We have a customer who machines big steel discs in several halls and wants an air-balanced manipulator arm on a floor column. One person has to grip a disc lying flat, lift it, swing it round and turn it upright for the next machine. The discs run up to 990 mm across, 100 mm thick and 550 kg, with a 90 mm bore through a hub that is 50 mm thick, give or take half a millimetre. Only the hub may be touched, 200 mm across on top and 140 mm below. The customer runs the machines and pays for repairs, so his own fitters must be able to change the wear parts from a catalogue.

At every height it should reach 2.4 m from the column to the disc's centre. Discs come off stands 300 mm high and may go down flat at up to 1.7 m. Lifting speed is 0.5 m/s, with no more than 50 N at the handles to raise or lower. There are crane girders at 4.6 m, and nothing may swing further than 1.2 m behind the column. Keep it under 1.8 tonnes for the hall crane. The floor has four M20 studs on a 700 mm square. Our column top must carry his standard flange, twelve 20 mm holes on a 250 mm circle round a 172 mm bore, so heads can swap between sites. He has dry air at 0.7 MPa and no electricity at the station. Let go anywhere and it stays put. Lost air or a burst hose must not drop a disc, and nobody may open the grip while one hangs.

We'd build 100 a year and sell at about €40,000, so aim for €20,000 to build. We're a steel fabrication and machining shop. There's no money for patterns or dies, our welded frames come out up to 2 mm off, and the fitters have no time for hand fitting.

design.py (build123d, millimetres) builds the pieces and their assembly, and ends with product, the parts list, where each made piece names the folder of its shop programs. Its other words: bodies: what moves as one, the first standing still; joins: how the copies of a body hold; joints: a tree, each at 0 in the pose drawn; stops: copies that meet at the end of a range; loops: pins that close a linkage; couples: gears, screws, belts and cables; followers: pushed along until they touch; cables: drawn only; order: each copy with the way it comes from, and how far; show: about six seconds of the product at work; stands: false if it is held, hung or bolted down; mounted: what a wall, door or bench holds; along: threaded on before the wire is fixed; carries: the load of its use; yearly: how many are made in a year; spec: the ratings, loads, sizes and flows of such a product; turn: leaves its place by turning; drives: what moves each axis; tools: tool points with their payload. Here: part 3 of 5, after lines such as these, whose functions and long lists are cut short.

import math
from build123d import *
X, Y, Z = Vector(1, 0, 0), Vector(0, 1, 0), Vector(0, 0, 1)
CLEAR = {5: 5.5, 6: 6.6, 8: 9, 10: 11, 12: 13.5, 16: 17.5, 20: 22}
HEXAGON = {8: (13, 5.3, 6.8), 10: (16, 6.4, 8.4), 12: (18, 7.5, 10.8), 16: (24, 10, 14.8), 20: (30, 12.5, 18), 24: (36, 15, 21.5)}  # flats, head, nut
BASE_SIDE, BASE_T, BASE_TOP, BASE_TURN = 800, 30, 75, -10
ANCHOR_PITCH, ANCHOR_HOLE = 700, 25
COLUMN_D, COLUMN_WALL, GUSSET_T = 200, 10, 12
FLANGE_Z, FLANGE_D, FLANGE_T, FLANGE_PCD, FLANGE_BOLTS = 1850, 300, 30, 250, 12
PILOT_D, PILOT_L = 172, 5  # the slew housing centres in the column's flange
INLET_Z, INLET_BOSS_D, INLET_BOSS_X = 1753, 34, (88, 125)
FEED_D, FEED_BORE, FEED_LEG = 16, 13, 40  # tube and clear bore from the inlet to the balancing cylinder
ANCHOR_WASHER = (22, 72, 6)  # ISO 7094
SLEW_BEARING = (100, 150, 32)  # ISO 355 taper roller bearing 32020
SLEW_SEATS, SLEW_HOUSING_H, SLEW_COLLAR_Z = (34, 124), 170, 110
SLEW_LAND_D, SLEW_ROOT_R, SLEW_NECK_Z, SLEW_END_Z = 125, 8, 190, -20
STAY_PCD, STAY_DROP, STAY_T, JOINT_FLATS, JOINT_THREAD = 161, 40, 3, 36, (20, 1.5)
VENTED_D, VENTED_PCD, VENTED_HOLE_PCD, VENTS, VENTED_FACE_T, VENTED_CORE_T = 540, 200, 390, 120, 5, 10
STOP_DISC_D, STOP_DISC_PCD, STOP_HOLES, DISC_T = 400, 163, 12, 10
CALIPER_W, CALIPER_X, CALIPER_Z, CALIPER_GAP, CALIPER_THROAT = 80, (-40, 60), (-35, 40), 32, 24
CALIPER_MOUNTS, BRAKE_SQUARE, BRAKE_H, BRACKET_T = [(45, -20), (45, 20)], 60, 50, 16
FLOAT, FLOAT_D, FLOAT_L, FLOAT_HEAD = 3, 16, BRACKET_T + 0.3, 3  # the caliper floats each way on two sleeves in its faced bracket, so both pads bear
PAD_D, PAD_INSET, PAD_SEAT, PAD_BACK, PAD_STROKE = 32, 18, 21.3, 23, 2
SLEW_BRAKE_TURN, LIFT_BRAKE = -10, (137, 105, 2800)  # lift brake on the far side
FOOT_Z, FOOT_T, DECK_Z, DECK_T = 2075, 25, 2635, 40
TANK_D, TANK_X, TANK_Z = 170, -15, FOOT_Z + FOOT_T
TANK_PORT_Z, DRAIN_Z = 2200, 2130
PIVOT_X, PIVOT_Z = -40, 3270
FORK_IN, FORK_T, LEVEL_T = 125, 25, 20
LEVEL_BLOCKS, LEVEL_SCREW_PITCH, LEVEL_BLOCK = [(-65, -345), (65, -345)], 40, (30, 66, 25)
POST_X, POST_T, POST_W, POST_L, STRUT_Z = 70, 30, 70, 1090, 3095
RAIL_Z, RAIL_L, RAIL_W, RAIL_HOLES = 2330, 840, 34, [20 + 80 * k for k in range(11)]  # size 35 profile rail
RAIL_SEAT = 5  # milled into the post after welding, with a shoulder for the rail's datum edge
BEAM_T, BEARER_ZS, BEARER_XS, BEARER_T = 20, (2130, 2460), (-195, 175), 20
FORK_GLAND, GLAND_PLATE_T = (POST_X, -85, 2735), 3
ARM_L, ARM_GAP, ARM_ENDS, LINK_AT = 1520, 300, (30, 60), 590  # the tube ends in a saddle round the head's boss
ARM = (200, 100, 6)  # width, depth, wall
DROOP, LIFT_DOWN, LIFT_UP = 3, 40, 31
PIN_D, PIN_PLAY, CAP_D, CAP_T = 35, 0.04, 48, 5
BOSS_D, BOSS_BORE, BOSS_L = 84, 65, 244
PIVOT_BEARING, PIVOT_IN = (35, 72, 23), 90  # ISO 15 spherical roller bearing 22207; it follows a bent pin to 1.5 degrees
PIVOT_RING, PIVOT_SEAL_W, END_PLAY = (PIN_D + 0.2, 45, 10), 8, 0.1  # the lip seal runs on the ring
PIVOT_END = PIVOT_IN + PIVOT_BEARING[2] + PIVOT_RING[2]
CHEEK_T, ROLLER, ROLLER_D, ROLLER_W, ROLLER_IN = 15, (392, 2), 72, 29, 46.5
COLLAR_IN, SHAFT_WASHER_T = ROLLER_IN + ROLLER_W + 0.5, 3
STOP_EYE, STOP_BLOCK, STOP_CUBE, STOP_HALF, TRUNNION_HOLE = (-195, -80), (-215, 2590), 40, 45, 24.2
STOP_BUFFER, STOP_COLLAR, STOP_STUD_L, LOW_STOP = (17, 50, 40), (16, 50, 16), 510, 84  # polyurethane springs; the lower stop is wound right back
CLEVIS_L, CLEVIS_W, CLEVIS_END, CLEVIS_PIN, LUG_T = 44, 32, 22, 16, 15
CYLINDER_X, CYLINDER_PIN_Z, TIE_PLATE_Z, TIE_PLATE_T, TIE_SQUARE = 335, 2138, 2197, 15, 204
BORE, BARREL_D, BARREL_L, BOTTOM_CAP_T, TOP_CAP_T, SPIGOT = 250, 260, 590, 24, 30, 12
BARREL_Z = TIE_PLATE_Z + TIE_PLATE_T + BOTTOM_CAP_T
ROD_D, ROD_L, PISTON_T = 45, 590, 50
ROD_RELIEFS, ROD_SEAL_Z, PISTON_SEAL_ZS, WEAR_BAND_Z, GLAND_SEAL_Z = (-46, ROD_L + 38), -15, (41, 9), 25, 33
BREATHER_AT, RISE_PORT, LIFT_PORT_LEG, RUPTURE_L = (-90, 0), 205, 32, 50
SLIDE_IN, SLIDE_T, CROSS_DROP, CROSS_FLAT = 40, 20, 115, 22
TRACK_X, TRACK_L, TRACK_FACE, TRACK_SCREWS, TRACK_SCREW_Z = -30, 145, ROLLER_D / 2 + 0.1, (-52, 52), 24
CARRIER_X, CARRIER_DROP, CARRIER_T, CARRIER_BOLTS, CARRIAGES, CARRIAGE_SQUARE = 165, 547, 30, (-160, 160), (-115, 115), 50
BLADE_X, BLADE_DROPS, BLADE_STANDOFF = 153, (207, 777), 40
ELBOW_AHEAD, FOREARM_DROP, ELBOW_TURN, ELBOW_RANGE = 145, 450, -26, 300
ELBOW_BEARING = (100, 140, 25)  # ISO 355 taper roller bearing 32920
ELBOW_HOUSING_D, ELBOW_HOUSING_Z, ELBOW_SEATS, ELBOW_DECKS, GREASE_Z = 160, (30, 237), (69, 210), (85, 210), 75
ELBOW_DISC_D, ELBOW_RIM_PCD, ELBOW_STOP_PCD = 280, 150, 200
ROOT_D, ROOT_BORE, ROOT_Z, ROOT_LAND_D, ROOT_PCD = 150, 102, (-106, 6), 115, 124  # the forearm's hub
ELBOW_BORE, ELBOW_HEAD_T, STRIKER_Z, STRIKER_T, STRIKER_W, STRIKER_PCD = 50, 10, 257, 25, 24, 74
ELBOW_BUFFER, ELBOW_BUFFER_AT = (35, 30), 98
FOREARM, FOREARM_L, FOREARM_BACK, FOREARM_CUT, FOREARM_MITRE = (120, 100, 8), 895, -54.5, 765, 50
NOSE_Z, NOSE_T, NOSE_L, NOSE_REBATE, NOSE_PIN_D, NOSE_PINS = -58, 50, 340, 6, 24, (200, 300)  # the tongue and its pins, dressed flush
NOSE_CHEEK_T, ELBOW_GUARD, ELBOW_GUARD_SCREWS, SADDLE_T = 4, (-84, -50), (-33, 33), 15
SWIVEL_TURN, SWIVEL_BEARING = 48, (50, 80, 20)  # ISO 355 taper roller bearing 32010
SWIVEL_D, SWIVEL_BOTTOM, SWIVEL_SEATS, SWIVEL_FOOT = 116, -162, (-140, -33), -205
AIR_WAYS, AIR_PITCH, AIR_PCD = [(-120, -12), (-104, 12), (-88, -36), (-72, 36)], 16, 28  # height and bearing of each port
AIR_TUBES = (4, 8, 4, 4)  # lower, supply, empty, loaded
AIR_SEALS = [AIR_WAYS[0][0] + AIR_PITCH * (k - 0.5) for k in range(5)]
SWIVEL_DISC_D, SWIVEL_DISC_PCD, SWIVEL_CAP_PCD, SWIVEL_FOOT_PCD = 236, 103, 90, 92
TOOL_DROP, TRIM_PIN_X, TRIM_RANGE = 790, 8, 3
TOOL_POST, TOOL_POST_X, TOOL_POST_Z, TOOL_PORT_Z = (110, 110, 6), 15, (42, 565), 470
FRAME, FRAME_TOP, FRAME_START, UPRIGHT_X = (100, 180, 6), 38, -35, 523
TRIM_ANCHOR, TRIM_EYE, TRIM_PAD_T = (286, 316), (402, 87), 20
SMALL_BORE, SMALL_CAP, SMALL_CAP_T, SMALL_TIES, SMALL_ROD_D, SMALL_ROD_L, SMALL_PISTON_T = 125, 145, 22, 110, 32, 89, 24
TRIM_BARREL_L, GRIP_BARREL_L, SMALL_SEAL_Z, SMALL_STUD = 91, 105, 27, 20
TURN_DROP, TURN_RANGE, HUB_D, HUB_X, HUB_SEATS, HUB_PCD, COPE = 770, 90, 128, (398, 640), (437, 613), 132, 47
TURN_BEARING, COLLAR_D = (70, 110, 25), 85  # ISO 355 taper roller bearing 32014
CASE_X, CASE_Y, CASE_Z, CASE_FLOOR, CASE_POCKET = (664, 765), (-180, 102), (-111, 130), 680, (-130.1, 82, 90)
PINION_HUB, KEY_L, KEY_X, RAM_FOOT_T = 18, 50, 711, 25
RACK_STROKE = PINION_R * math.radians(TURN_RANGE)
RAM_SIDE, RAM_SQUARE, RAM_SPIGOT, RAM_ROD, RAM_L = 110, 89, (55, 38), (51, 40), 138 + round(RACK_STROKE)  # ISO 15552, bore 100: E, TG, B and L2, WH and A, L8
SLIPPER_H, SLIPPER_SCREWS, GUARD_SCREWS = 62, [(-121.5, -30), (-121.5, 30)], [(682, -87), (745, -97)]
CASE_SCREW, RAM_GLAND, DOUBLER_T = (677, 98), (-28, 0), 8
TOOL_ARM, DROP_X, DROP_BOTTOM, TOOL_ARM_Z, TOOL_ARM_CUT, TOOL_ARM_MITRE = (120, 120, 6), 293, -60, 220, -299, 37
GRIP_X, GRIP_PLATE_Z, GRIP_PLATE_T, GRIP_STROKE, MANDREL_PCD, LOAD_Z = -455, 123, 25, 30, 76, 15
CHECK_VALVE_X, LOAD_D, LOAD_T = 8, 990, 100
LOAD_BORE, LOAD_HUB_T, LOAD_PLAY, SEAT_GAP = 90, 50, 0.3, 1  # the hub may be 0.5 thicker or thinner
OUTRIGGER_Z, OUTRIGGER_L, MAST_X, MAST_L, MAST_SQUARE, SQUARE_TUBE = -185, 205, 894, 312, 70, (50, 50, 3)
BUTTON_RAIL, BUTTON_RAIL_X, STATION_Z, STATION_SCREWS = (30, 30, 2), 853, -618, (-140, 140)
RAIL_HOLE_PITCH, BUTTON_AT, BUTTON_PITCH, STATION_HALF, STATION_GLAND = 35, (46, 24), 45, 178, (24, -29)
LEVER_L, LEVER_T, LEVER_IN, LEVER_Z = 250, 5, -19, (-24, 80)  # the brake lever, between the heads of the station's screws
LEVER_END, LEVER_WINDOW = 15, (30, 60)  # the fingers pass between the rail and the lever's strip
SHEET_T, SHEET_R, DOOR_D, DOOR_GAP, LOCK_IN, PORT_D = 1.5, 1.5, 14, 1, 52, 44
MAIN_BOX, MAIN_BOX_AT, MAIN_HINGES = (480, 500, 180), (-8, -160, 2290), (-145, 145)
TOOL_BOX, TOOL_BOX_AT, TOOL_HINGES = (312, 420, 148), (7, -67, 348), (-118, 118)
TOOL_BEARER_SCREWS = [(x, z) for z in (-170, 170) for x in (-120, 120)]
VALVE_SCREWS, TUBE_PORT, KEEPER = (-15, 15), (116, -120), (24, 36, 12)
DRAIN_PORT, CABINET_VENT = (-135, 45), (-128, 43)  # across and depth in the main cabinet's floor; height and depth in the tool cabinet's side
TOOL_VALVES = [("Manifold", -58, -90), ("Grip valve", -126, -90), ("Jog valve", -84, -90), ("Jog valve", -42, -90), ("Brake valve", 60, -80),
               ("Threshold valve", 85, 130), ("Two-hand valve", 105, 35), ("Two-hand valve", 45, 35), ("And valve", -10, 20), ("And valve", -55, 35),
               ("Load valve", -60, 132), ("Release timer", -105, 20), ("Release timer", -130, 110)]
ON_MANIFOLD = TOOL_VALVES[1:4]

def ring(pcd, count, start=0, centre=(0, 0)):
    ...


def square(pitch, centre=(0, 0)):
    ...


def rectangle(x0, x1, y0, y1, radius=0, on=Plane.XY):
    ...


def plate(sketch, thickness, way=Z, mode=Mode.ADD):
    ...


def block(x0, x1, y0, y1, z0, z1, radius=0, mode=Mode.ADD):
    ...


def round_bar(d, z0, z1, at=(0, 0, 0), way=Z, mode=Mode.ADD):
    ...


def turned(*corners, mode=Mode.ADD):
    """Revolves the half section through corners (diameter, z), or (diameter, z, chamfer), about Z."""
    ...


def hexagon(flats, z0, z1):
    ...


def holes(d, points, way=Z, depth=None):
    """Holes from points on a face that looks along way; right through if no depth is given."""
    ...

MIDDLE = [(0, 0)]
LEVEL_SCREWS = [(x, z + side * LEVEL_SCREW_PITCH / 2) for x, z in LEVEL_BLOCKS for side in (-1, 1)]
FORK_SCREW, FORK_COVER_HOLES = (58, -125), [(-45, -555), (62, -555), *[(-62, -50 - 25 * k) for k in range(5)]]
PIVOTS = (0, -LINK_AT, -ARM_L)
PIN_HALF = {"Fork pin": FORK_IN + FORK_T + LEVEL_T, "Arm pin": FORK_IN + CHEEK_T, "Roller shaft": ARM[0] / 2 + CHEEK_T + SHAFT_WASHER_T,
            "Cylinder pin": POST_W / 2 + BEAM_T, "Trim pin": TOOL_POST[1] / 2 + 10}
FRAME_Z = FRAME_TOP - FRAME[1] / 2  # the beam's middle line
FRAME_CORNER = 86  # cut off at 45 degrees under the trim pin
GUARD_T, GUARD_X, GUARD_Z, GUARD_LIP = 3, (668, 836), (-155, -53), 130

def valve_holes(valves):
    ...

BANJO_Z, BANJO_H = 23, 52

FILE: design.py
def make_brake_piston():
    with BuildPart() as piece:
        round_bar(20, PAD_BACK - CALIPER_Z[1], 24)
        round_bar(62.9, 24, 38)
    return piece.part


def make_turn_cylinder():
    with BuildPart() as piece:
        block(-RAM_SIDE / 2, RAM_SIDE / 2, -RAM_SIDE / 2, RAM_SIDE / 2, 0, RAM_L, 10)
        round_bar(RAM_SPIGOT[0] - 0.1, -RAM_SPIGOT[1], 0)
        round_bar(100, 160 - RACK_STROKE, 200, mode=Mode.SUBTRACT)
        round_bar(25.1, -RAM_SPIGOT[1], 60, mode=Mode.SUBTRACT)
        holes(10, [(*p, 0) for p in square(RAM_SQUARE)], -Z, 20)
        holes(25, [(*RAM_GLAND, RAM_L)], Z, 12)
    return piece.part


def make_turn_piston():
    foot, tip = -RAM_ROD[0], -sum(RAM_ROD)
    with BuildPart() as piece:
        turned((0, tip), (20, tip), (20, foot), (25, foot), (25, 160), (99.9, 160), (99.9, 200), (0, 200))
    return piece.part


def make_disc_load():
    with BuildPart() as piece:
        turned((LOAD_BORE, 0), (LOAD_D, 0, 3), (LOAD_D, -LOAD_T, 3), (LOAD_D - 120, -LOAD_T), (LOAD_D - 160, -70), (160, -70), (140, -LOAD_HUB_T),
               (LOAD_BORE, -LOAD_HUB_T))
    return piece.part


def make_check_valve():
    with BuildPart() as piece:
        block(-14, 14, -45, 45, 0, 24, 3)
        for y in (-32, 0, 32):
            round_bar(15, -62, -14, (0, y, 13), X)
            round_bar(15, 14, 28, (0, y, 13), X)
        holes(CLEAR[5], [(0, y) for y in VALVE_SCREWS])
    return piece.part


def make_button_station():
    """Lies behind its rail; the buttons stand beside the rail, toward the handle. The conduit enters at either end.

    The brake lever's two ends reach past the rail and carry a strip along the handle's outer side. It is drawn as held.
    """
    x, z = BUTTON_AT
    with BuildPart() as piece:
        block(-20, 70, -STATION_HALF, STATION_HALF, -58, 0, 6)
        block(15, 70, -STATION_HALF, STATION_HALF, 0, z, 6)
        plate(rectangle(-LEVER_L / 2, LEVER_L / 2, *LEVER_Z, 10, Plane.YZ.offset(LEVER_IN - LEVER_T)), LEVER_T, X)
        plate(rectangle(LEVER_END - LEVER_L / 2, LEVER_L / 2 - LEVER_END, *LEVER_WINDOW, 5, Plane.YZ.offset(LEVER_IN - LEVER_T)), LEVER_T, X, Mode.SUBTRACT)
        for k in (-3, -2, -1, 1, 2, 3):
            round_bar(30, z, z + 8, (x, k * BUTTON_PITCH, 0))
            round_bar(22, z + 8, z + 20, (x, k * BUTTON_PITCH, 0))
        holes(22, [(x, 0, z)], Z, 22)
        holes(6, [(15, y, 15) for y in STATION_SCREWS], -X, 14)
        for way in OUTWARD:
            holes(25, [(STATION_GLAND[0], way.Y * STATION_HALF, STATION_GLAND[1])], way, 12)
    return piece.part


def make_stop_button():
    with BuildPart() as piece:
        turned((0, -20), (22, -20), (22, 0), (30, 0), (30, 8), (20, 8), (20, 14), (40, 14), (40, 24, 5), (0, 24))
    return piece.part


# Width, height, depth, gauge or knob, and the push-in ports as (tube, x, y): in the front, or in the side on whose line they lie
POWER_PORTS = {"2": (6, 0, -15), "4": (6, 0, 15), "12": (4, 0, -45), "14": (4, 0, 45)}
LATCH_PORTS = {"set": (4, -10, 45), "reset": (4, -10, -45), "reset branch": (4, 10, -45), "in": (4, -10, 0), "out": (4, -10, 22), "out branch": (4, 10, 22)}
VALVES = {
    "Filter regulator": (64, 170, 70, 50, {"in": (FEED_D, 32, 38), "in branch": (4, 20, 42), "out": (FEED_D, 0, 85), "tool": (8, -20, 68), "brakes": (6, -20, 42),
                                           "empty": (6, 32, 0), "loaded": (6, 32, -65)}),
    "Relay valve": (76, 76, 70, 56, {"in": (FEED_D, -38, 0), "out": (FEED_D, 38, 0), "pilot": (4, 15, -38)}),
    "Lowering valve": (60, 70, 70, 0, {"in": (FEED_D, 30, 14), "out": (FEED_D, -30, 14), "pilot": (4, 0, 15)}),
    "Balance regulator": (52, 52, 62, 34, {"in": (6, -26, 0), "out": (4, -12, 26)}),
    "Preselector": (70, 70, 70, 100, {"in": (6, -35, 0), "out": (4, -15, 35)}),
    "Shuttle valve": (44, 44, 26, 0, {"a": (4, -12, -12), "b": (4, 12, -12), "out": (4, 0, 12)}),
    "Threshold valve": (44, 72, 40, 26, {"in": (4, -11, -26), "pilot": (4, 11, -26), "out": (4, 11, 26), "out branch": (4, -11, 26)}),
    "Pilot valve": (40, 110, 36, 0, LATCH_PORTS | {"set branch": (4, 10, 45)}),
    "Load valve": (40, 110, 36, 0, LATCH_PORTS | {"in branch": (4, 10, 0), "off": (4, 10, -22), "off branch": (4, -10, -22)}),
    "Manifold": (180, 120, 25, 0, {"in": (8, 62, 42), "brake": (6, 50, -42), "stations": (4, 50, 5), "sense": (4, 75, 5)}),
    "Grip valve": (40, 110, 36, 0, POWER_PORTS),
    "Jog valve": (40, 120, 36, 0, POWER_PORTS),
    "Cycle counter": (60, 44, 55, 0, {"in": (4, 0, 22)}),
    "Release timer": (32, 80, 60, 24, {"in": (4, -8, -30), "pilot": (4, 8, -30), "out": (4, 0, 30)}),
    "Brake valve": (40, 110, 36, 0, {"pilot": (4, 0, 45), "in": (6, 0, 22), "a": (6, 0, 0), "b": (6, 0, -22), "c": (6, 0, -44)}),  # spare outlets are plugged
    "Two-hand valve": (40, 60, 36, 0, {"a": (4, -10, -20), "b": (4, 10, -20), "out": (4, -10, 20), "out branch": (4, 10, 20)}),
    "And valve": (26, 44, 36, 0, {"a": (4, 0, 0), "b": (4, 0, -14), "out": (4, 0, 14)}),
}
PUSH_IN = {4: (10, 10), 6: (12, 12), 8: (15, 14), FEED_D: (26, 20)}  # a fitting's diameter and height, by its tube


def push_in(tube, foot, way):
    d, height = PUSH_IN[tube]
    round_bar(d, 0, height, foot, way)
    holes(tube, [foot + way * height], way, height)


def valve_port(name, label):
    """Its tube, its foot on the valve, and the way it looks."""
    w, h, depth, _, ports = VALVES[name]
    tube, x, y = ports[label]
    way = X * (2 * x / w) if abs(x) == w / 2 else Y * (2 * y / h) if abs(y) == h / 2 else Z
    return tube, Vector(x, y, depth if way == Z else depth - 20), way


def make_valve(name):
    w, h, depth, knob, ports = VALVES[name]
    with BuildPart() as piece:
        block(-w / 2, w / 2, -h / 2, h / 2, 0, depth, 5)
        if knob:
            turned((0, depth), (knob - 12, depth), (knob - 12, depth + 8), (knob, depth + 8), (knob, depth + 32, 3), (0, depth + 32))
        for label in ports:
            push_in(*valve_port(name, label))
        holes(5, [(0, y, 0) for y in VALVE_SCREWS], -Z, 11)
        if name == "Manifold":
            holes(CLEAR[5], [Vector(p) - Vector(TOOL_VALVES[0][1:]) for p in valve_holes(ON_MANIFOLD)])
    return piece.part


def make_gland():
    with BuildPart() as piece:
        turned((0, -10), (25, -10), (25, 0), (33, 0), (33, 38, 3), (0, 38))
        hexagon(34, 0, 8)
        holes(20, MIDDLE)
    return piece.part


def make_grommet():
    with BuildPart() as piece:
        turned((PORT_D - 6, -2), (PORT_D + 4, -2, 1), (PORT_D + 4, 0), (PORT_D, 0), (PORT_D, SHEET_T), (PORT_D + 6, SHEET_T), (PORT_D + 6, SHEET_T + 2, 1), (PORT_D - 6, SHEET_T + 2))
    return piece.part


def make_hinge_pin_leaf():
    """About the hinge's axis, which is Y; the cabinet's side wall lies at x = 7."""
    with BuildPart() as piece:
        round_bar(12, -18, -0.1, way=Y)
        round_bar(6, -0.1, 16, way=Y)
        block(2, 7, -18, -0.1, -22, -2)
    return piece.part


def make_hinge_door_leaf():
    front = DOOR_GAP / 2 + DOOR_D
    with BuildPart() as piece:
        round_bar(12, 0, 18, way=Y)
        block(2, 7, 0, 18, 2, front + 3)
        block(4, 22, -16, 18, front, front + 3)
        holes(6.1, [(0, 0, 0)], -Y, 16.1)
    return piece.part


def make_lock_body():
    with BuildPart() as piece:
        turned((12.1, -16.5), (19, -16.5), (19, 0), (28, 0), (26, 5), (12.1, 5))
    return piece.part


def make_lock_tongue():
    with BuildPart() as piece:
        block(-9, 42, -9, 9, -20, -17.05, 4)
        block(-4, 4, -4, 4, -20, -17, mode=Mode.SUBTRACT)
    return piece.part


def make_lock_plug():
    with BuildPart() as piece:
        round_bar(12, -17.05, 6)
        round_bar(16, 5.05, 8)
        block(-14, 14, -2.5, 2.5, 8, 24, 2)
        block(-3.95, 3.95, -3.95, 3.95, -19.8, -17)
        holes(5, [(0, 0, -20)], -Z, 12)
    return piece.part


# ---- Where each piece goes, in the order of assembly

def at(x=0, y=0, z=0, way=Z, across=None):
    return Location(Plane((x, y, z), x_dir=across or (Y if abs(way.X) > 0.9 else X), z_dir=way))


def upright(x=0, y=0, z=0):
    """For a plate whose sketch stands in XZ, with its thickness toward -Y."""
    return at(x, y, z, -Y)


def pair(inner, thickness, x=0, z=0):
    return [upright(x, -inner, z), upright(x, inner + thickness, z)]


def both(half, x=0, z=0):
    """One on each side, looking outward."""
    return [at(x, -half, z, -Y), at(x, half, z, Y)]


def on(points, z, way=Z):
    return [at(x, y, z, way) for x, y in points]


def toward(start, end):
    way = (Vector(end) - Vector(start)).normalized()
    return at(*Vector(start), way, Y.cross(way))


def point(frame, x=0, y=0, z=0):
    return [round(v, 4) for v in (frame * Pos(x, y, z)).position]


def heading(frame, way):
    return [round(v, 6) for v in (frame * Pos(way)).position - frame.position]


placed, bodies, joins, order = {}, {"base": []}, [], []
OUTWARD = [-Y, Y]


def join(kind, these, those):
    joins.extend([these[k % len(these)], those[k % len(those)], kind] for k in range(max(len(these), len(those))))


class Group:
    """A sub-assembly. Places and ways are given in its frame; a piece comes along its own Z unless a way is named."""

    def __init__(self, name, body, frame=Location()):
        self.name, self.body, self.frame, self.steps, self.members = name, body, frame, [], []

    def go(self, body, frame=Location()):
        self.body, self.frame = body, frame

    def copy(self, piece, place, body):
        placed.setdefault(piece, []).append(self.frame * place)
        bodies.setdefault(body or self.body, []).append(name := f"{piece}-{len(placed[piece])}")
        self.members.append(name)
        return name

    def put(self, piece, places=Location(), way=None, travel=60, body=None, **joined):
        places, names, steps = places if isinstance(places, list) else [places], [], {}
        for k, place in enumerate(places):
            names.append(self.copy(piece, place, body))
            source = heading(self.frame * place, Z) if way is None else heading(self.frame, way[k] if isinstance(way, list) else way)
            steps.setdefault(tuple(source), []).append(names[-1])
        self.steps += [{"put": copies, "from": list(source), "travel": travel} for source, copies in steps.items()]
        for kind, others in joined.items():
            join(kind, names, others)
        return names

    def unit(self, fixed, moving, body, place, way=None, travel=60):
        """The two parts of one bought unit."""
        names = [self.copy(fixed, place, None), self.copy(moving, place, body)]
        self.steps.append({"put": names, "from": heading(self.frame * place, Z) if way is None else heading(self.frame, way), "travel": travel})
        return names

    def screws(self, kind, d, length, places, body=None):
        return self.put(f"{kind} M{d}x{length}", places, travel=length + 15, body=body)

    def nuts(self, d, places, travel=40):
        return self.put(f"Nut M{d}", places, travel=travel)

    def add(self, group, way, travel):
        order.append({"group": group.name, "steps": group.steps})
        self.members += group.members
        self.steps.append({"put": ["@" + group.name], "from": heading(self.frame, way), "travel": travel})

    def caps(self, half, x=0, z=0):
        self.put("Pin cap", both(half, x, z), travel=15)
        self.screws("Bolt", 12, 25, both(half + CAP_T, x, z))

    def pin(self, piece, x=0, z=0):
        self.put(piece, upright(x, 0, z), Y, 2 * PIN_HALF[piece] + 10)
        self.caps(PIN_HALF[piece], x, z)

    def pivots(self, piece, way):
        """Both arms' pins; the shims slide in beside each boss from way."""
        for z in (0, -ARM_GAP):
            self.put("Shim pack", both(PIVOT_END + END_PLAY, 0, z), way, 150)
            self.pin(piece, 0, z)

    def clevis_pin(self, place):
        pins = self.put("Clevis pin", place * upright(y=-CLEVIS_W / 2))
        self.put("E-clip", place * at(0, CLEVIS_W / 2 + 0.3, 0, Y), Vector(heading(place, -X)), 22, snap=pins)

    def taper_bearing(self, size, z, way, housing, shaft_body):
        """Its cup is pressed against the housing's shoulder at z; gives the cone.

        The first cone of a pair is backed by a tube, through the open end of the housing, while the spindle is pressed home.
        """
        cup, cone = self.unit(f"Bearing cup {size}", f"Bearing cone {size}", shaft_body, at(z=z, way=way), travel=150)
        join("press", [cup], housing)
        return [cone]


BASE = Rot(0, 0, BASE_TURN)
SLEW = BASE * Pos(0, 0, FLANGE_Z)
FORK = Pos(PIVOT_X, 0, PIVOT_Z)
UPPER = FORK * Rot(0, -DROOP, 0)
LOWER = Pos(0, 0, -ARM_GAP) * UPPER
TIP, LINK = Pos(*point(UPPER, -ARM_L)), Pos(*point(UPPER, -LINK_AT))
ROLLERS = UPPER * Pos(ROLLER[0], 0, ROLLER[1])
SLIDE = Pos(CYLINDER_X, 0, ROLLERS.position.Z)
CYLINDER = Pos(CYLINDER_X, 0, 0) * Rot(0, 0, -90)
STOP_ROD = toward(point(LOWER, STOP_EYE[0], 0, STOP_EYE[1]), (STOP_BLOCK[0], 0, STOP_BLOCK[1]))
ELBOW = TIP * Pos(-ELBOW_AHEAD, 0, -FOREARM_DROP)
FORE = ELBOW * Rot(0, 0, ELBOW_TURN)
SWIVEL = FORE * Pos(-FOREARM_L, 0, 0)
TOOL = SWIVEL * Rot(0, 0, SWIVEL_TURN) * Pos(0, 0, -TOOL_DROP)
TRIM = TOOL * toward((TRIM_ANCHOR[0], 0, TRIM_ANCHOR[1]), (TRIM_EYE[0], 0, TRIM_EYE[1]))
TURN = TOOL * Pos(0, 0, -TURN_DROP)
GRIP = TURN * Pos(GRIP_X, 0, 0)
ALONG, FLIP = at(way=X), Rot(180, 0, 0)
MAIN_CABINET, TOOL_CABINET = upright(*MAIN_BOX_AT), TOOL * upright(*TOOL_BOX_AT)
BRAKES = {  # the body that carries the caliper, its place, its pads, the side of its bracket, and what it grips
    "slew brake": ("head", Rot(0, 0, SLEW_BRAKE_TURN) * Pos(VENTED_D / 2 - PAD_INSET, 0, FLANGE_Z + SLEW_COLLAR_Z + VENTED_FACE_T + VENTED_CORE_T / 2), "Thin pad", 1, "Brake disc face-2"),
    "lift brake": ("head", at(*LIFT_BRAKE, Y, -X), "Thick pad", -1, "Brake blade-1"),
    "elbow brake": ("forearm", FORE * Pos(ELBOW_DISC_D / 2 - PAD_INSET, 0, ELBOW_HOUSING_Z[0] - DISC_T / 2) * FLIP, "Thick pad", -1, "Elbow disc-1"),
    "swivel brake": ("tool post", TOOL * Rot(0, 0, 90) * Pos(SWIVEL_DISC_D / 2 - PAD_INSET, 0, TOOL_DROP + SWIVEL_BOTTOM - DISC_T / 2) * FLIP, "Thick pad", 1, "Swivel disc-1"),
}
ARM_CLIPS, FOREARM_CLIPS, CONDUIT_OFF, HOSE_OFF = (-400, -1340), (-310, -640), 26, 13
UPRIGHT_CLIPS, DROP_CLIP, TOOL_ARM_CLIP = [(497, -FRAME[0] / 2, z) for z in (-355, -560)], (308, -TOOL_ARM[0] / 2, 75), (115, -TOOL_ARM[0] / 2, TOOL_ARM_Z + 32)
BEAM_CLIP, WRIST_CLIP = (185, -POST_W / 2 - BEAM_T, 2180), (-205, -TOOL_ARM[0] / 2, TOOL_ARM_Z + 12)
BEAM_TIE, UPRIGHT_TIE = (262, -FRAME[0] / 2, -66), (565, -FRAME[0] / 2, -335)
joints, stops = [], []


def joint(name, kind, parent, child, frame, axis, **more):
    joints.append({"name": name, "type": kind, "on": parent, "moves": child, "at": point(frame), "axis": heading(frame, axis), **more})


def stop(name, value, *between):
    stops.append({"joint": name, "at": value, "between": list(between)})


def arm_point(place, lift):
    """A point of an arm, from its pivot, with the arm raised from level by lift."""
    return Vector(place[0], 0, place[1]).rotate(Axis.Y, lift)


def stop_span(lift):
    return (LOWER.position + arm_point(STOP_EYE, lift) - Vector(STOP_BLOCK[0], 0, STOP_BLOCK[1])).length


def fit_brake(name):
    body, frame, lining, side, gripped = BRAKES[name]
    g = Group(name, body, frame)
    g.put(lining, at(z=-PAD_SEAT), travel=80, glue=g.put("Caliper"))
    moving = g.put(lining, at(z=PAD_BACK, way=-Z), Z, body=name)
    case, piston = g.unit("Brake cylinder", "Brake piston", name, at(z=CALIPER_Z[1]))
    join("glue", moving, [piston])
    g.screws("Cap screw", 6, 60, on(square(BRAKE_SQUARE), CALIPER_Z[1] + BRAKE_H))
    main.go(body, frame)
    main.add(g, Y if name == "lift brake" else X, 90)
    sleeves = [at(x, side * (CALIPER_W / 2 + FLOAT_L), z, Y * side) for x, z in CALIPER_MOUNTS]
    main.put("Float sleeve", sleeves, travel=25)
    main.screws("Cap screw", 10, 35, [place * Pos(0, 0, FLOAT_HEAD) for place in sleeves])
    joint(name, "slide", body, name, frame, -Z, range=[0, PAD_STROKE])
    stop(name, 0, piston, case)
    stop(name, PAD_STROKE, moving[0], gripped)


def arm(name, frame):
    g = Group(name, name, frame)
    tube = g.put("Arm tube", ALONG)
    if name == "lower arm":
        g.put("Arm rib", at(STOP_EYE[0] - 10, way=X), travel=270, weld=tube)
    bosses = g.put("Pivot boss", [upright(x) for x in PIVOTS], travel=250, weld=tube)
    if name == "upper arm":
        cheeks = g.put("Tail cheek", pair(ARM[0] / 2, CHEEK_T), OUTWARD, weld=tube)
        join("weld", cheeks, bosses[:1])
        g.put("Conduit clip", on([(x, -60) for x in ARM_CLIPS], -ARM[1] / 2, -Z), weld=tube)
        g.put("Roller collar", both(COLLAR_IN, *ROLLER), X, weld=cheeks)
    else:
        join("weld", g.put("Arm doubler", pair(ARM[0] / 2, 8), OUTWARD, weld=tube), bosses[:1])
        g.put("Stop lug", upright(STOP_EYE[0], LUG_T / 2, STOP_EYE[1]), -Z, weld=tube)
    for x, boss, holder in zip(PIVOTS, bosses, ("head", "link", "parallelogram head")):
        g.put("Bearing spacer", upright(x, PIVOT_IN), travel=240, body=holder)
        for place in both(PIVOT_IN, x):
            join("press", g.unit("Pivot bearing", "Pivot inner ring", holder, place)[:1], [boss])
        g.put("Lip seal 45", [place * FLIP for place in both(BOSS_L / 2 - 0.5, x)], OUTWARD, press=[boss])
        g.put("Pivot ring", both(PIVOT_IN + PIVOT_BEARING[2], x), body=holder)
    return g

def small_cylinder(name, body, rod_body, frame, barrel_piece, length, shoulder, elbows):
    """From the rear cap's outer face along the rod, whose outer shoulder lies at z = shoulder; elbows: both, with the ways they point."""
    front, piston = length + 2 * SMALL_CAP_T, shoulder - SMALL_ROD_L - SMALL_PISTON_T
    rod = Group(name + " piston", rod_body, frame)
    head = rod.put("Small piston", at(z=piston))
    rod.put("O-ring 116.6x5", at(z=piston + SMALL_PISTON_T / 2))
    rod.put("Small rod", at(z=piston + SMALL_PISTON_T), glue=head)  # anaerobic adhesive locks and seals the thread
    cap = Group(name + " cap", body, frame * at(z=front, way=-Z))
    cap.put("Rod bush 32", way=-Z, press=cap.put("Small front cap"))
    cap.put("O-ring 32x3", at(z=SMALL_SEAL_Z))
    cap.put("O-ring 116.6x5", at(z=SMALL_CAP_T + SPIGOT / 2))
    g = Group(name, body, frame)
    g.put("Small rear cap")
    g.put("O-ring 116.6x5", at(z=SMALL_CAP_T + SPIGOT / 2))
    g.put(barrel_piece, at(z=SMALL_CAP_T))
    g.add(rod, Z, 120)
    g.add(cap, Z, 140)
    for z, (fitting, leg) in zip((SMALL_CAP_T / 2, front - SMALL_CAP_T / 2), elbows):
        g.put(fitting, at(SMALL_CAP / 2, 0, z, X, leg), travel=15)
    return g


def valve_seat(valve):
    return Vector(*valve[1:], SHEET_T + VALVES["Manifold"][2] * (valve in ON_MANIFOLD))


def fit_cabinet(name, body, frame, size, hinges, valves, glands, gland_way, mounts, ports):
    w, h, depth = size
    door_body, lock_body, front = name.lower() + " door", name.lower() + " lock", depth + DOOR_GAP + DOOR_D
    hinge, lock = Pos(-w / 2 - 7, 0, depth + DOOR_GAP / 2), Pos(w / 2 - LOCK_IN, 0, front)
    g, d = Group(name + " cabinet", body, frame), Group(door_body, door_body, frame)
    box = g.put(name + " cabinet")
    g.put("Lock keeper", at(w / 2 - SHEET_T, 12.5, depth, -Z), Z, weld=box)
    g.put("Hinge pin leaf", [hinge * Pos(0, y, 0) for y in hinges], -X, weld=box)
    g.put("Grommet", on(ports, 0), snap=box)
    if name == "Main":
        g.put("Grommet", at(DRAIN_PORT[0], -h / 2, DRAIN_PORT[1], Y), travel=15, snap=box)  # under the filter's drain; the exhaust air leaves here too
    else:
        g.put("Cabinet vent", at(w / 2, *CABINET_VENT, X))
        g.put("Vent nut", at(w / 2 - SHEET_T, *CABINET_VENT, -X), travel=15)
    for valve in valves:
        g.put(valve[0], at(*valve_seat(valve)), Z if valve[1] < w / 2 - 50 else (5 * Z - X).normalized(), depth)  # at a slant under the lock's keeper
        g.screws("Cap screw", 5, 35 if valve in ON_MANIFOLD else 10, on(valve_holes([valve]), 0, -Z))
    g.put("Gland", [at(x, gland_way.Y * h / 2, z, gland_way) for x, z in glands])
    g.put("Gland nut", [at(x, gland_way.Y * (h / 2 - SHEET_T), z, -gland_way) for x, z in glands], travel=15)
    d.put("Hinge door leaf", [hinge * Pos(0, y, 0) for y in hinges], -X, weld=d.put(name + " door", at(z=front, way=-Z, across=-X)))
    lock_parts = d.unit("Lock body", "Lock plug", lock_body, lock)
    d.put("Lock nut", lock * at(z=-SHEET_T, way=-Z))
    main.go(body, frame)
    main.add(g, Z, 60)
    main.screws("Cap screw", 8, 12, on(mounts, SHEET_T))
    main.add(d, Y, 45)
    main.put("Lock tongue", lock, -Z, 20, lock_body)  # with the door swung open
    main.screws("Cap screw", 5, 10, lock * at(z=-20, way=-Z), lock_body)
    joint(door_body, "hinge", body, door_body, frame * hinge, -Y, range=[0, 197], after={lock_body: 90})
    joint(lock_body, "hinge", door_body, lock_body, frame * lock, -Z, range=[0, 90], holds_by=lock_parts)


main = Group("manipulator", "base", BASE)

# Column on its anchor studs; all welds are MAG fillets
column = Group("column", "base", BASE)
base_plate = column.put("Base plate", at(z=BASE_TOP - BASE_T))
tube = column.put("Column", at(z=BASE_TOP), weld=base_plate)
join("weld", column.put("Gusset", [Rot(0, 0, 45 + 90 * k) * upright(COLUMN_D / 2, GUSSET_T / 2, BASE_TOP) for k in range(4)], Z, weld=base_plate), tube)
column.put("Column flange", at(z=FLANGE_Z - FLANGE_T), weld=tube)
column.put("Inlet boss", at(INLET_BOSS_X[0], 0, INLET_Z, X), weld=tube)
column.put("Inlet coupling", at(INLET_BOSS_X[1], 0, INLET_Z, X))
column.put("Inlet elbow", at(INLET_BOSS_X[0], 0, INLET_Z, -X, -Z), travel=15)  # its tube reaches out of the column's top, and is plugged into the rotary joint there
ANCHORS = square(ANCHOR_PITCH)
anchors = main.put("Stud M20x150", on(ANCHORS, 150))  # their 170 mm bonded into the floor are left out
main.nuts(20, on(ANCHORS, BASE_TOP - BASE_T - 21), 140)
main.put("Washer M20", on(ANCHORS, BASE_TOP - BASE_T - 3), travel=120)
main.add(column, Z, 120)
main.put("Anchor washer", on(ANCHORS, BASE_TOP), travel=90)
main.nuts(20, on(ANCHORS, BASE_TOP + ANCHOR_WASHER[2]), 90)
main.put("Anchor cap", on(ANCHORS, 113))

# Slewing head: the spindle's welds have a 12 mm throat; the frame is stress relieved before its seats are milled and ground
head = Group("head frame", "head")
foot = head.put("Head foot", at(z=FOOT_Z))
spindle = head.put("Slew spindle", at(z=FLANGE_Z), -Z, weld=foot)
head.put("Slew brake bracket", BRAKES["slew brake"][1] * upright(y=CALIPER_W / 2 + BRACKET_T), -Z, weld=foot)
tank = head.put("Reservoir tube", at(TANK_X, 0, TANK_Z), weld=foot)
deck = head.put("Fork deck", at(z=DECK_Z), weld=tank)
post = head.put("Guide post", at(POST_X, 0, TANK_Z, X), weld=foot + deck + tank)
beams = head.put("Cylinder beam", pair(POST_W / 2, BEAM_T, CYLINDER_X, CYLINDER_PIN_Z), OUTWARD, weld=foot)
for support in (post, tank):
    join("weld", beams, support)
head.put("Hose clip", at(*BEAM_CLIP, -Y, Z), weld=beams[:1])
head.put("Cabinet bearer", [at(z=z - BEARER_T / 2) for z in BEARER_ZS], -Y, weld=tank)
join("weld", head.put("Stop bracket", pair(STOP_HALF + 0.5, LUG_T, *STOP_BLOCK), -X, weld=deck), tank)
fork = [head.put(piece, place, Z, weld=deck)[0] for piece, place in zip(("Fork plate", "Far fork plate"), pair(FORK_IN, FORK_T, PIVOT_X, PIVOT_Z))]
head.put("Post strut", at(z=STRUT_Z), -X, 200, weld=fork + post)
head.put("Gland plate", at(*FORK_GLAND, X) * Pos(0, 0, -GLAND_PLATE_T), weld=deck)
head.put("Lift brake bracket", BRAKES["lift brake"][1] * upright(y=-CALIPER_W / 2), X, weld=fork[1:])
head.put("Abutment ring", at(z=FLANGE_Z), -Z, 200, press=spindle)

slew = Group("slew", "base", SLEW)
housing = slew.put("Slew housing")
slew.put("Housing flange", at(z=FLANGE_T, way=-Z), weld=housing)
VENTED_TOP = SLEW_COLLAR_Z + 2 * VENTED_FACE_T + VENTED_CORE_T
slew.put("Brake disc face", at(z=SLEW_COLLAR_Z), travel=80)
slew.put("Brake disc core", at(z=SLEW_COLLAR_Z + VENTED_FACE_T), travel=80)
slew.put("Brake disc face", at(z=VENTED_TOP - VENTED_FACE_T), travel=80)
slew.screws("Cap screw", 10, 35, on(ring(VENTED_PCD, 6), VENTED_TOP))
slew.screws("Bolt", 10, 30, on(ring(VENTED_HOLE_PCD, 6, 15), VENTED_TOP))
slew.nuts(10, on(ring(VENTED_HOLE_PCD, 6, 15), SLEW_COLLAR_Z, -Z))
join("press", slew.taper_bearing(32020, SLEW_SEATS[1], Z, housing, "head"), spindle)
slew.put("Lip seal 125", at(z=SLEW_HOUSING_H, way=-Z), Z, press=housing)
slew.put("Stop disc", at(z=SLEW_HOUSING_H))
slew.screws("Cap screw", 6, 20, on(ring(STOP_DISC_PCD, 6), SLEW_HOUSING_H + DISC_T))
slew.add(head, Z, 220)
slew.taper_bearing(32020, SLEW_SEATS[0], -Z, housing, "head")
slew.put("Locknut KMK20", at(z=SLEW_SEATS[0] - SLEW_BEARING[2], way=-Z), body="head")
slew.unit("Rotary joint body", "Rotary joint rotor", "head", at(z=SLEW_END_Z), -Z)
slew.put("Stay spacer", on(ring(STAY_PCD, 2), -PILOT_L, -Z))
slew.put("Joint stay", at(z=-PILOT_L - STAY_DROP - STAY_T), Y)
slew.screws("Cap screw", 5, 50, on(ring(STAY_PCD, 2), -PILOT_L - STAY_DROP - STAY_T, -Z))
main.go("base", SLEW)
main.add(slew, Z, 140)
FLANGE_STACK = [("Washer M16", -FLANGE_T, -Z, 10), ("Bolt M16x90", -FLANGE_T - 3, -Z, 100), ("Washer M16", FLANGE_T, Z, 35), ("Nut M16", FLANGE_T + 3, Z, 32)]
for x, y in ring(FLANGE_PCD, FLANGE_BOLTS, 15):
    for piece, z, way, lift in FLANGE_STACK:
        main.steps.append({"put": [main.copy(piece, at(x, y, z, way), None)], "path": [heading(SLEW, way * lift), heading(SLEW, Vector(x, y) * 3)]})

# Guide, balancing cylinder and slide
main.go("head")
main.put("Reservoir fitting", at(TANK_X, -TANK_D / 2, TANK_PORT_Z, -Y))
main.put("Drain valve", at(TANK_X, TANK_D / 2, DRAIN_Z, Y))
main.put("Gland", at(*FORK_GLAND, X))
main.put("Gland nut", at(*FORK_GLAND, -X) * Pos(0, 0, GLAND_PLATE_T))
RAIL_X, CARRIER_Z = POST_X + POST_T - RAIL_SEAT, SLIDE.position.Z - CARRIER_DROP
main.put("Guide rail", at(RAIL_X, 0, RAIL_Z, X))
main.screws("Cap screw", 8, 35, [at(RAIL_X + 17, 0, RAIL_Z + z, X) for z in RAIL_HOLES])
main.go("slide", at(0, 0, CARRIER_Z, X))
for z in CARRIAGES:
    main.put("Guide carriage", at(0, z, RAIL_X), Y, 650)
main.put("Carrier bar", at(z=CARRIER_X - CARRIER_T / 2))
main.screws("Cap screw", 8, 40, on([p for z in CARRIAGES for p in square(CARRIAGE_SQUARE, (0, z))], CARRIER_X + CARRIER_T / 2))

ROD_Z, CAP_TOP = SLIDE.position.Z - CROSS_DROP - CROSS_FLAT - ROD_L, BARREL_Z + BARREL_L + TOP_CAP_T
piston = Group("piston", "slide", CYLINDER * Pos(0, 0, ROD_Z))
piston.put("Piston rod")
piston.put("O-ring 21x2", at(z=ROD_SEAL_Z), -Z, 80)
piston.put("Piston", at(z=-PISTON_T), -Z, 90)
piston.nuts(24, at(z=-PISTON_T, way=-Z))
piston.put("Buffer ring", travel=ROD_L + 80, glue=["Piston-1"])
piston.put("Piston seal", [at(z=z - PISTON_T, way=way) for z, way in zip(PISTON_SEAL_ZS, (Z, -Z))])
piston.put("Wear band", at(z=WEAR_BAND_Z - 7.5 - PISTON_T))
piston.steps[-1] = {"put": ["Wear band-1"], "in_place": "wound"}
top_cap = Group("top cap", "head", CYLINDER * at(z=CAP_TOP, way=-Z))
top_cap.put("Rod bush 45", way=-Z, press=top_cap.put("Top cap"))
top_cap.put("Rod seal", at(z=GLAND_SEAL_Z))
top_cap.put("O-ring 241.6x5", at(z=TOP_CAP_T + SPIGOT / 2))
cylinder = Group("balancing cylinder", "head", Pos(CYLINDER_X, 0, 0))
cylinder.put("Cylinder eye", pair(POST_W / 2 - 25.5, 25, 0, CYLINDER_PIN_Z), -Z, weld=cylinder.put("Bottom tie plate", at(z=TIE_PLATE_Z, across=-Y)))
cylinder.go("head", CYLINDER)
cylinder.put("Catch buffer", at(z=BARREL_Z + SPIGOT), glue=cylinder.put("Bottom cap", at(z=BARREL_Z - BOTTOM_CAP_T)))
cylinder.put("O-ring 241.6x5", at(z=BARREL_Z + SPIGOT / 2))
cylinder.put("Cylinder barrel", at(z=BARREL_Z))
cylinder.add(piston, Z, 400)
cylinder.add(top_cap, Z, 450)
cylinder.put("Top tie plate", at(z=CAP_TOP), travel=400)
cylinder.put("Stud M16x715", on(square(TIE_SQUARE), CAP_TOP + TIE_PLATE_T + 20), travel=730)
cylinder.nuts(16, on(square(TIE_SQUARE), CAP_TOP + TIE_PLATE_T) + on(square(TIE_SQUARE), TIE_PLATE_Z, -Z))
LIFT_PORT_Z = CAP_TOP - TOP_CAP_T / 2
cylinder.put("Blocking valve", at(BARREL_D / 2, 0, LIFT_PORT_Z, X, -Z))
cylinder.put("Rupture valve", at(BARREL_D / 2 + BANJO_Z, 0, LIFT_PORT_Z - LIFT_PORT_LEG, -Z))
RISE_SENSOR = Rot(0, 0, RISE_PORT) * at(BARREL_D / 2, 0, BARREL_Z - BOTTOM_CAP_T / 2, X, Z)
cylinder.put("Rise sensor", RISE_SENSOR)
cylinder.put("Breather", at(*BREATHER_AT, BARREL_Z - BOTTOM_CAP_T, -Z))
cylinder.put("Silencer", at(BARREL_D / 2, 0, BARREL_Z - BOTTOM_CAP_T / 2, X, Z))
main.go("head")
main.add(cylinder, X, 250)
main.pin("Cylinder pin", CYLINDER_X, CYLINDER_PIN_Z)

main.go("slide", SLIDE)
main.put("Cross spindle", upright(z=-CROSS_DROP), Z, 90)
main.nuts(24, at(z=CROSS_FLAT - CROSS_DROP))
main.put("Slide plate", pair(SLIDE_IN, SLIDE_T), OUTWARD, 130)
main.screws("Bolt", 12, 40, [p for z in CARRIER_BOLTS for p in both(SLIDE_IN + SLIDE_T, CARRIER_X - CYLINDER_X, z - CARRIER_DROP)])
main.caps(SLIDE_IN + SLIDE_T, 0, -CROSS_DROP)
TRACKS = [side * Rot(0, 0, turn) * Pos(0, TRACK_FACE, 0) for side in both(SLIDE_IN + SLIDE_T, TRACK_X) for turn in (0, 180)]
main.put("Track bar", TRACKS)
main.screws("Cap screw", 10, 35, [bar * Pos(x, TRACK_SCREW_Z, 15) for bar in TRACKS for x in TRACK_SCREWS])
fit_brake("lift brake")
main.go("slide", SLIDE * Pos(BLADE_X - CYLINDER_X, SLIDE_IN + SLIDE_T, 0))
main.put("Blade spacer", [at(z=-z, way=Y) for z in BLADE_DROPS])
main.put("Brake blade", upright(y=BLADE_STANDOFF + DISC_T), Z, 650)
main.screws("Cap screw", 10, 70, [at(0, BLADE_STANDOFF + DISC_T, -z, Y) for z in BLADE_DROPS])

# Parallelogram
main.go("upper arm", ROLLERS)
main.put("Roller spacer", upright(y=ROLLER_IN), travel=140)
for place in both(ROLLER_IN):
    main.unit("Roller inner ring", "Track roller", "rollers", place)
main.go("head", FORK)
main.add(arm("lower arm", LOWER), -X, 200)
main.add(arm("upper arm", UPPER), -X, 600)
main.put("Levelling bar", pair(FORK_IN + FORK_T, LEVEL_T), OUTWARD)
main.pivots("Fork pin", -X)
main.put("Levelling block", [p for x, z in LEVEL_BLOCKS for p in both(FORK_IN + FORK_T, x, z)])
main.screws("Cap screw", 10, 45, [p for x, z in LEVEL_SCREWS for p in both(FORK_IN + FORK_T + LEVEL_BLOCK[2], x, z)])
main.screws("Cap screw", 10, 20, both(FORK_IN + FORK_T, *FORK_SCREW))
LEVELLERS = [at(0, side * (FORK_IN + FORK_T + LEVEL_BLOCK[2] / 2), z, X * (x / abs(x))) for x, z in LEVEL_BLOCKS for side in (-1, 1)]
main.nuts(12, [p * Pos(0, 0, LEVEL_BLOCKS[1][0] + LEVEL_BLOCK[0] / 2) for p in LEVELLERS])
main.screws("Bolt", 12, 65, [p * Pos(0, 0, 30 + 65) for p in LEVELLERS])
main.go("upper arm", ROLLERS)
main.put("Roller shaft", upright(), Y, 250)
main.put("Shaft washer", both(ARM[0] / 2 + CHEEK_T), travel=15)
main.caps(PIN_HALF["Roller shaft"])

# Travel stop: a buffer on a locked collar sets each end of the lift; with the lower one wound back, the piston's buffer ends it
NUT_16, STOP_FAR = HEXAGON[16][2], stop_span(LIFT_UP) + STOP_CUBE / 2
rod = Group("travel stop", "stop rod", STOP_ROD)
rod.put("Clevis")
rod.put("Stud M16x510", at(z=25 + STOP_STUD_L))
for z in (CLEVIS_L, LOW_STOP):
    rod.nuts(16, at(z=z), STOP_STUD_L)
collar = rod.put("Stop collar", at(z=LOW_STOP + NUT_16), travel=STOP_STUD_L)
rod.put("Stop buffer", at(z=LOW_STOP + NUT_16 + STOP_COLLAR[2]), travel=STOP_STUD_L, glue=collar)
stop_block = rod.put("Stop block", at(z=stop_span(-DROOP)), travel=300, body="stop block")
stop_buffer = rod.put("Stop buffer", at(z=STOP_FAR), travel=120)
rod.put("Stop collar", at(z=STOP_FAR + STOP_BUFFER[2]), travel=80, glue=stop_buffer)
rod.nuts(16, at(z=STOP_FAR + STOP_BUFFER[2] + STOP_COLLAR[2]), 70)
main.go("stop rod", STOP_ROD)
main.add(rod, X, 250)
main.clevis_pin(Location())
main.screws("Cap screw", 16, 20, both(STOP_HALF, 0, stop_span(-DROOP)), "stop block")  # their heads are the trunnions

# Elbow and forearm
forearm = Group("forearm", "forearm", FORE)
MITRE = at(-FOREARM_CUT, 0, -FOREARM[1] / 2, X) * Rot(-FOREARM_MITRE, 0, 0)
tube = forearm.put("Forearm tube", at(z=-FOREARM[1] / 2, way=X))
hub = forearm.put("Forearm hub", way=X, weld=tube)  # a full-penetration weld all round
forearm.put("Forearm nose", at(-FOREARM_L, 0, NOSE_Z), -X, 300, weld=tube)
forearm.put("Nose pin", [upright(x - FOREARM_L, FOREARM[0] / 2, NOSE_Z + NOSE_T / 2) for x in NOSE_PINS], travel=130, weld=tube)
forearm.put("Nose chin", MITRE * Pos(0, 0, -4), -Z, weld=tube)
forearm.put("Nose cheek", pair(FOREARM[0] / 2, NOSE_CHEEK_T, -FOREARM_L), OUTWARD, weld=tube)
forearm.put("Guard saddle", at(z=ELBOW_GUARD[1] - SADDLE_T / 2), -Y, weld=hub)
forearm.put("Conduit clip", on([(x, 0) for x in FOREARM_CLIPS], -FOREARM[1], -Z), weld=tube)
forearm.put("Nose strap", at(74 - FOREARM_L), weld=tube)
forearm.go("forearm", BRAKES["elbow brake"][1] * FLIP)
forearm.put("Elbow brake bracket", upright(y=CALIPER_W / 2 + BRACKET_T), X, weld=hub)
forearm.go("forearm", FORE)
spindle = forearm.put("Elbow spindle", way=-Z, travel=380, press=hub)
forearm.screws("Cap screw", 8, 20, on(ring(ROOT_PCD, 3), ROOT_Z[0] - ELBOW_HEAD_T, -Z))
forearm.put("Elbow guard", upright(0, *ELBOW_GUARD))
forearm.screws("Cap screw", 5, 10, [upright(x, *ELBOW_GUARD) * Pos(0, 0, GUARD_T) for x in ELBOW_GUARD_SCREWS])

elbow = Group("elbow", "parallelogram head", ELBOW)
housing = elbow.put("Elbow housing")
decks = [elbow.put("Head deck", at(z=z), travel=200, weld=housing)[0] for z in ELBOW_DECKS]
for place, way in zip(pair(FORK_IN, CHEEK_T, ELBOW_AHEAD, FOREARM_DROP), OUTWARD):
    elbow.put("Head cheek", place, way, weld=decks)
elbow.put("Head front", at(-96, 0, ELBOW_DECKS[0] + 20, X), -X, weld=decks)
elbow_stop = elbow.put("Elbow stop", at(z=STRIKER_Z), X, 130, weld=["Head cheek-1", "Head cheek-2"])
join("press", elbow.taper_bearing(32920, ELBOW_SEATS[0], -Z, housing, "forearm"), spindle)
ELBOW_DISC_Z = ELBOW_HOUSING_Z[0] - DISC_T
elbow.put("Lip seal 115", at(z=ELBOW_HOUSING_Z[0]), -Z, press=housing)
elbow.put("Grease cup", at(-ELBOW_HOUSING_D / 2, 0, GREASE_Z, -X))
elbow.put("Elbow disc", at(z=ELBOW_DISC_Z), -Z)
elbow.screws("Cap screw", 5, 20, on(ring(ELBOW_RIM_PCD, 6, 30), ELBOW_DISC_Z, -Z))
elbow.add(forearm, -Z, 260)
elbow.taper_bearing(32920, ELBOW_SEATS[1], Z, housing, "forearm")
elbow.put("Locknut KMK20", at(z=ELBOW_SEATS[1] + ELBOW_BEARING[2]), body="forearm")  # it stands above the housing, for the hook spanner and the key
elbow.put("Elbow cap", at(z=ELBOW_HOUSING_Z[1]))
elbow.screws("Cap screw", 5, 10, on(ring(ELBOW_RIM_PCD, 3, 60), ELBOW_HOUSING_Z[1] + 3))
elbow.go("forearm", FORE * Pos(0, 0, STRIKER_Z))
elbow.put("Elbow striker")
elbow.screws("Cap screw", 10, 40, on(ring(STRIKER_PCD, 6, 30), STRIKER_T))
elbow_buffers = elbow.put("Elbow buffer", both(STRIKER_W / 2, -ELBOW_BUFFER_AT, STRIKER_T / 2), travel=12)
main.go("parallelogram head", TIP)
main.add(elbow, -X, 250)
main.pivots("Arm pin", X)
main.go("link", LINK)
main.put("Link plate", pair(FORK_IN, CHEEK_T), OUTWARD)
main.pivots("Arm pin", X)
fit_brake("elbow brake")

# Tool swivel
tool_post = Group("tool post", "tool post", TOOL)
tube = tool_post.put("Tool post", at(TOOL_POST_X))
tool_post.put("Post top", at(z=TOOL_POST_Z[1]), weld=tube)
tool_post.put("Post ear", pair(TOOL_POST[1] / 2, 10, TRIM_PIN_X), OUTWARD, weld=tube)
trim_pad = tool_post.put("Trim pad", at(TOOL_POST_X + TOOL_POST[0] / 2, 0, TRIM_ANCHOR[1], X), weld=tube)
tool_post.put("Trim bracket", upright(TRIM_ANCHOR[0], LUG_T / 2, TRIM_ANCHOR[1]), X, weld=trim_pad)
tool_post.put("Tool bearer", [upright(TOOL_BOX_AT[0], -TOOL_POST[1] / 2, TOOL_BOX_AT[2] + z) for _, z in TOOL_BEARER_SCREWS[::2]], weld=tube)
tool_post.go("tool post", BRAKES["swivel brake"][1] * FLIP)
tool_post.put("Swivel brake bracket", upright(y=-CALIPER_W / 2), X, weld=tube)
tool_post.go("tool post", TOOL * Pos(0, 0, TOOL_DROP))
core = Group("swivel spindle", "tool post", tool_post.frame)
spindle = core.put("Swivel spindle")
FITTINGS = {4: "Signal fitting", 8: "Straight fitting"}
for d, place in zip(AIR_TUBES, on(ring(AIR_PCD, 4), SWIVEL_FOOT, -Z)):
    core.put(FITTINGS[d], place)
tool_post.add(core, Z, 40)
tool_post.screws("Cap screw", 10, 30, on(ring(SWIVEL_FOOT_PCD, 6), SWIVEL_FOOT + 15))
swivel = Group("swivel", "forearm", SWIVEL)
housing = swivel.put("Swivel housing")
for z in AIR_SEALS:
    swivel.put("O-ring 60x3", at(z=z), travel=130)
join("press", swivel.taper_bearing(32913, SWIVEL_SEATS[0], -Z, housing, "tool post"), spindle)
swivel.put("Swivel disc", at(z=SWIVEL_BOTTOM - DISC_T), -Z)
swivel.screws("Cap screw", 6, 20, on(ring(SWIVEL_DISC_PCD, 6), SWIVEL_BOTTOM - DISC_T, -Z))
swivel.add(tool_post, -Z, 190)
swivel.taper_bearing(32010, SWIVEL_SEATS[1], Z, housing, "tool post")
swivel.put("Locknut KMK10", at(z=SWIVEL_SEATS[1] + SWIVEL_BEARING[2]), body="tool post")  # its rim stands above the housing
for d, (z, bearing) in zip(AIR_TUBES, AIR_WAYS):
    swivel.put(FITTINGS[d], Rot(0, 0, bearing) * at(SWIVEL_D / 2, 0, z, X))
main.go("forearm", SWIVEL)
main.add(swivel, -Z, 70)
main.put("Swivel cap", at(z=NOSE_Z + NOSE_T))
main.screws("Cap screw", 6, 20, on(ring(SWIVEL_CAP_PCD, 6), NOSE_Z + NOSE_T + 8))
fit_brake("swivel brake")

# Cranked frame, tool arm and turning gear
tool_arm = Group("tool arm", "tool arm", TURN)
drop = tool_arm.put("Tool drop", at(DROP_X, across=-Y))
shaft = tool_arm.put("Turn shaft", ALONG, travel=140, weld=drop)
tube = tool_arm.put("Tool arm", at(z=TOOL_ARM_Z, way=X), Z, weld=drop)
tool_arm.put("Hose clip", upright(*TOOL_ARM_CLIP), weld=tube)
tool_arm.put("Hose clip", upright(*WRIST_CLIP), weld=tube)
tool_arm.put("Hose clip", at(*DROP_CLIP, -Y, Z), weld=drop)
tool_arm.put("Drop end", at(DROP_X, 0, DROP_BOTTOM, -Z), weld=drop)
tool_arm.put("Tool arm end", at(TOOL_ARM_CUT, 0, TOOL_ARM_Z, X) * Rot(TOOL_ARM_MITRE, 0, 0) * FLIP, weld=tube)
GRIP_TOP = GRIP_PLATE_Z + GRIP_PLATE_T
tool_arm.put("Wrist flange", at(GRIP_X, 0, GRIP_TOP), -Z, weld=tube)

frame = Group("tool frame", "tool frame", TOOL)
beam = frame.put("Frame beam", at(z=FRAME_Z, way=X))
boss = frame.put("Trim boss", upright(TRIM_PIN_X, TOOL_POST[1] / 2 - 0.3), travel=120, weld=beam)
leg = frame.put("Frame upright", at(UPRIGHT_X, 0, -TURN_DROP, across=-Y), -Z, weld=beam)
hub = frame.put("Turn hub", at(z=-TURN_DROP, way=X), -Z, weld=leg)
frame.put("Upright doubler", at(UPRIGHT_X - FRAME[1] / 2 - DOUBLER_T, 0, -TURN_DROP, X), -X, weld=leg)
frame.put("Hose clip", [at(*p, -Y, Z) for p in UPRIGHT_CLIPS], weld=leg)
frame.put("Short cable tie", upright(*BEAM_TIE), glue=beam)
frame.put("Long cable tie", at(*UPRIGHT_TIE, -Y, Z), glue=leg)
frame.put("Outrigger pad", at(UPRIGHT_X + FRAME[1] / 2, 0, OUTRIGGER_Z, X), weld=leg)
frame.put("Trim lug", upright(TRIM_EYE[0], LUG_T / 2, TRIM_EYE[1]), Z, weld=beam)
frame.put("Frame end", at(FRAME_START, 0, FRAME_TOP - (FRAME[1] - FRAME_CORNER) / 2, -X), weld=beam)
frame.put("Frame chin", at(FRAME_START + FRAME_CORNER / 2, 0, FRAME_TOP - FRAME[1] + FRAME_CORNER / 2, (-X - Z).normalized(), Y), weld=beam)
frame.put("Trim bush", both(TOOL_POST[1] / 2 - 30.3, TRIM_PIN_X), press=boss)
frame.go("tool frame", TURN * ALONG)
join("press", frame.taper_bearing(32014, HUB_SEATS[0], -Z, hub, "tool arm"), shaft)
frame.put("Lip seal 85", at(z=HUB_X[0]), -Z, press=hub)
frame.add(tool_arm, -Z, 360)
frame.taper_bearing(32014, HUB_SEATS[1], Z, hub, "tool arm")
frame.put("Locknut KMK14", at(z=HUB_SEATS[1] + TURN_BEARING[2]), travel=120, body="tool arm")
frame.put("Key", at(15, 0, KEY_X, X, Z), body="tool arm")
frame.put("Adapter ring", travel=140)
frame.put("Gear case", travel=100)
frame.screws("Cap screw", 10, 55, on(ring(HUB_PCD, 6), CASE_FLOOR))
frame.put("Rack slipper", at(z=CASE_FLOOR), travel=100)
frame.screws("Cap screw", 6, 70, on(SLIPPER_SCREWS, CASE_FLOOR + SLIPPER_H))
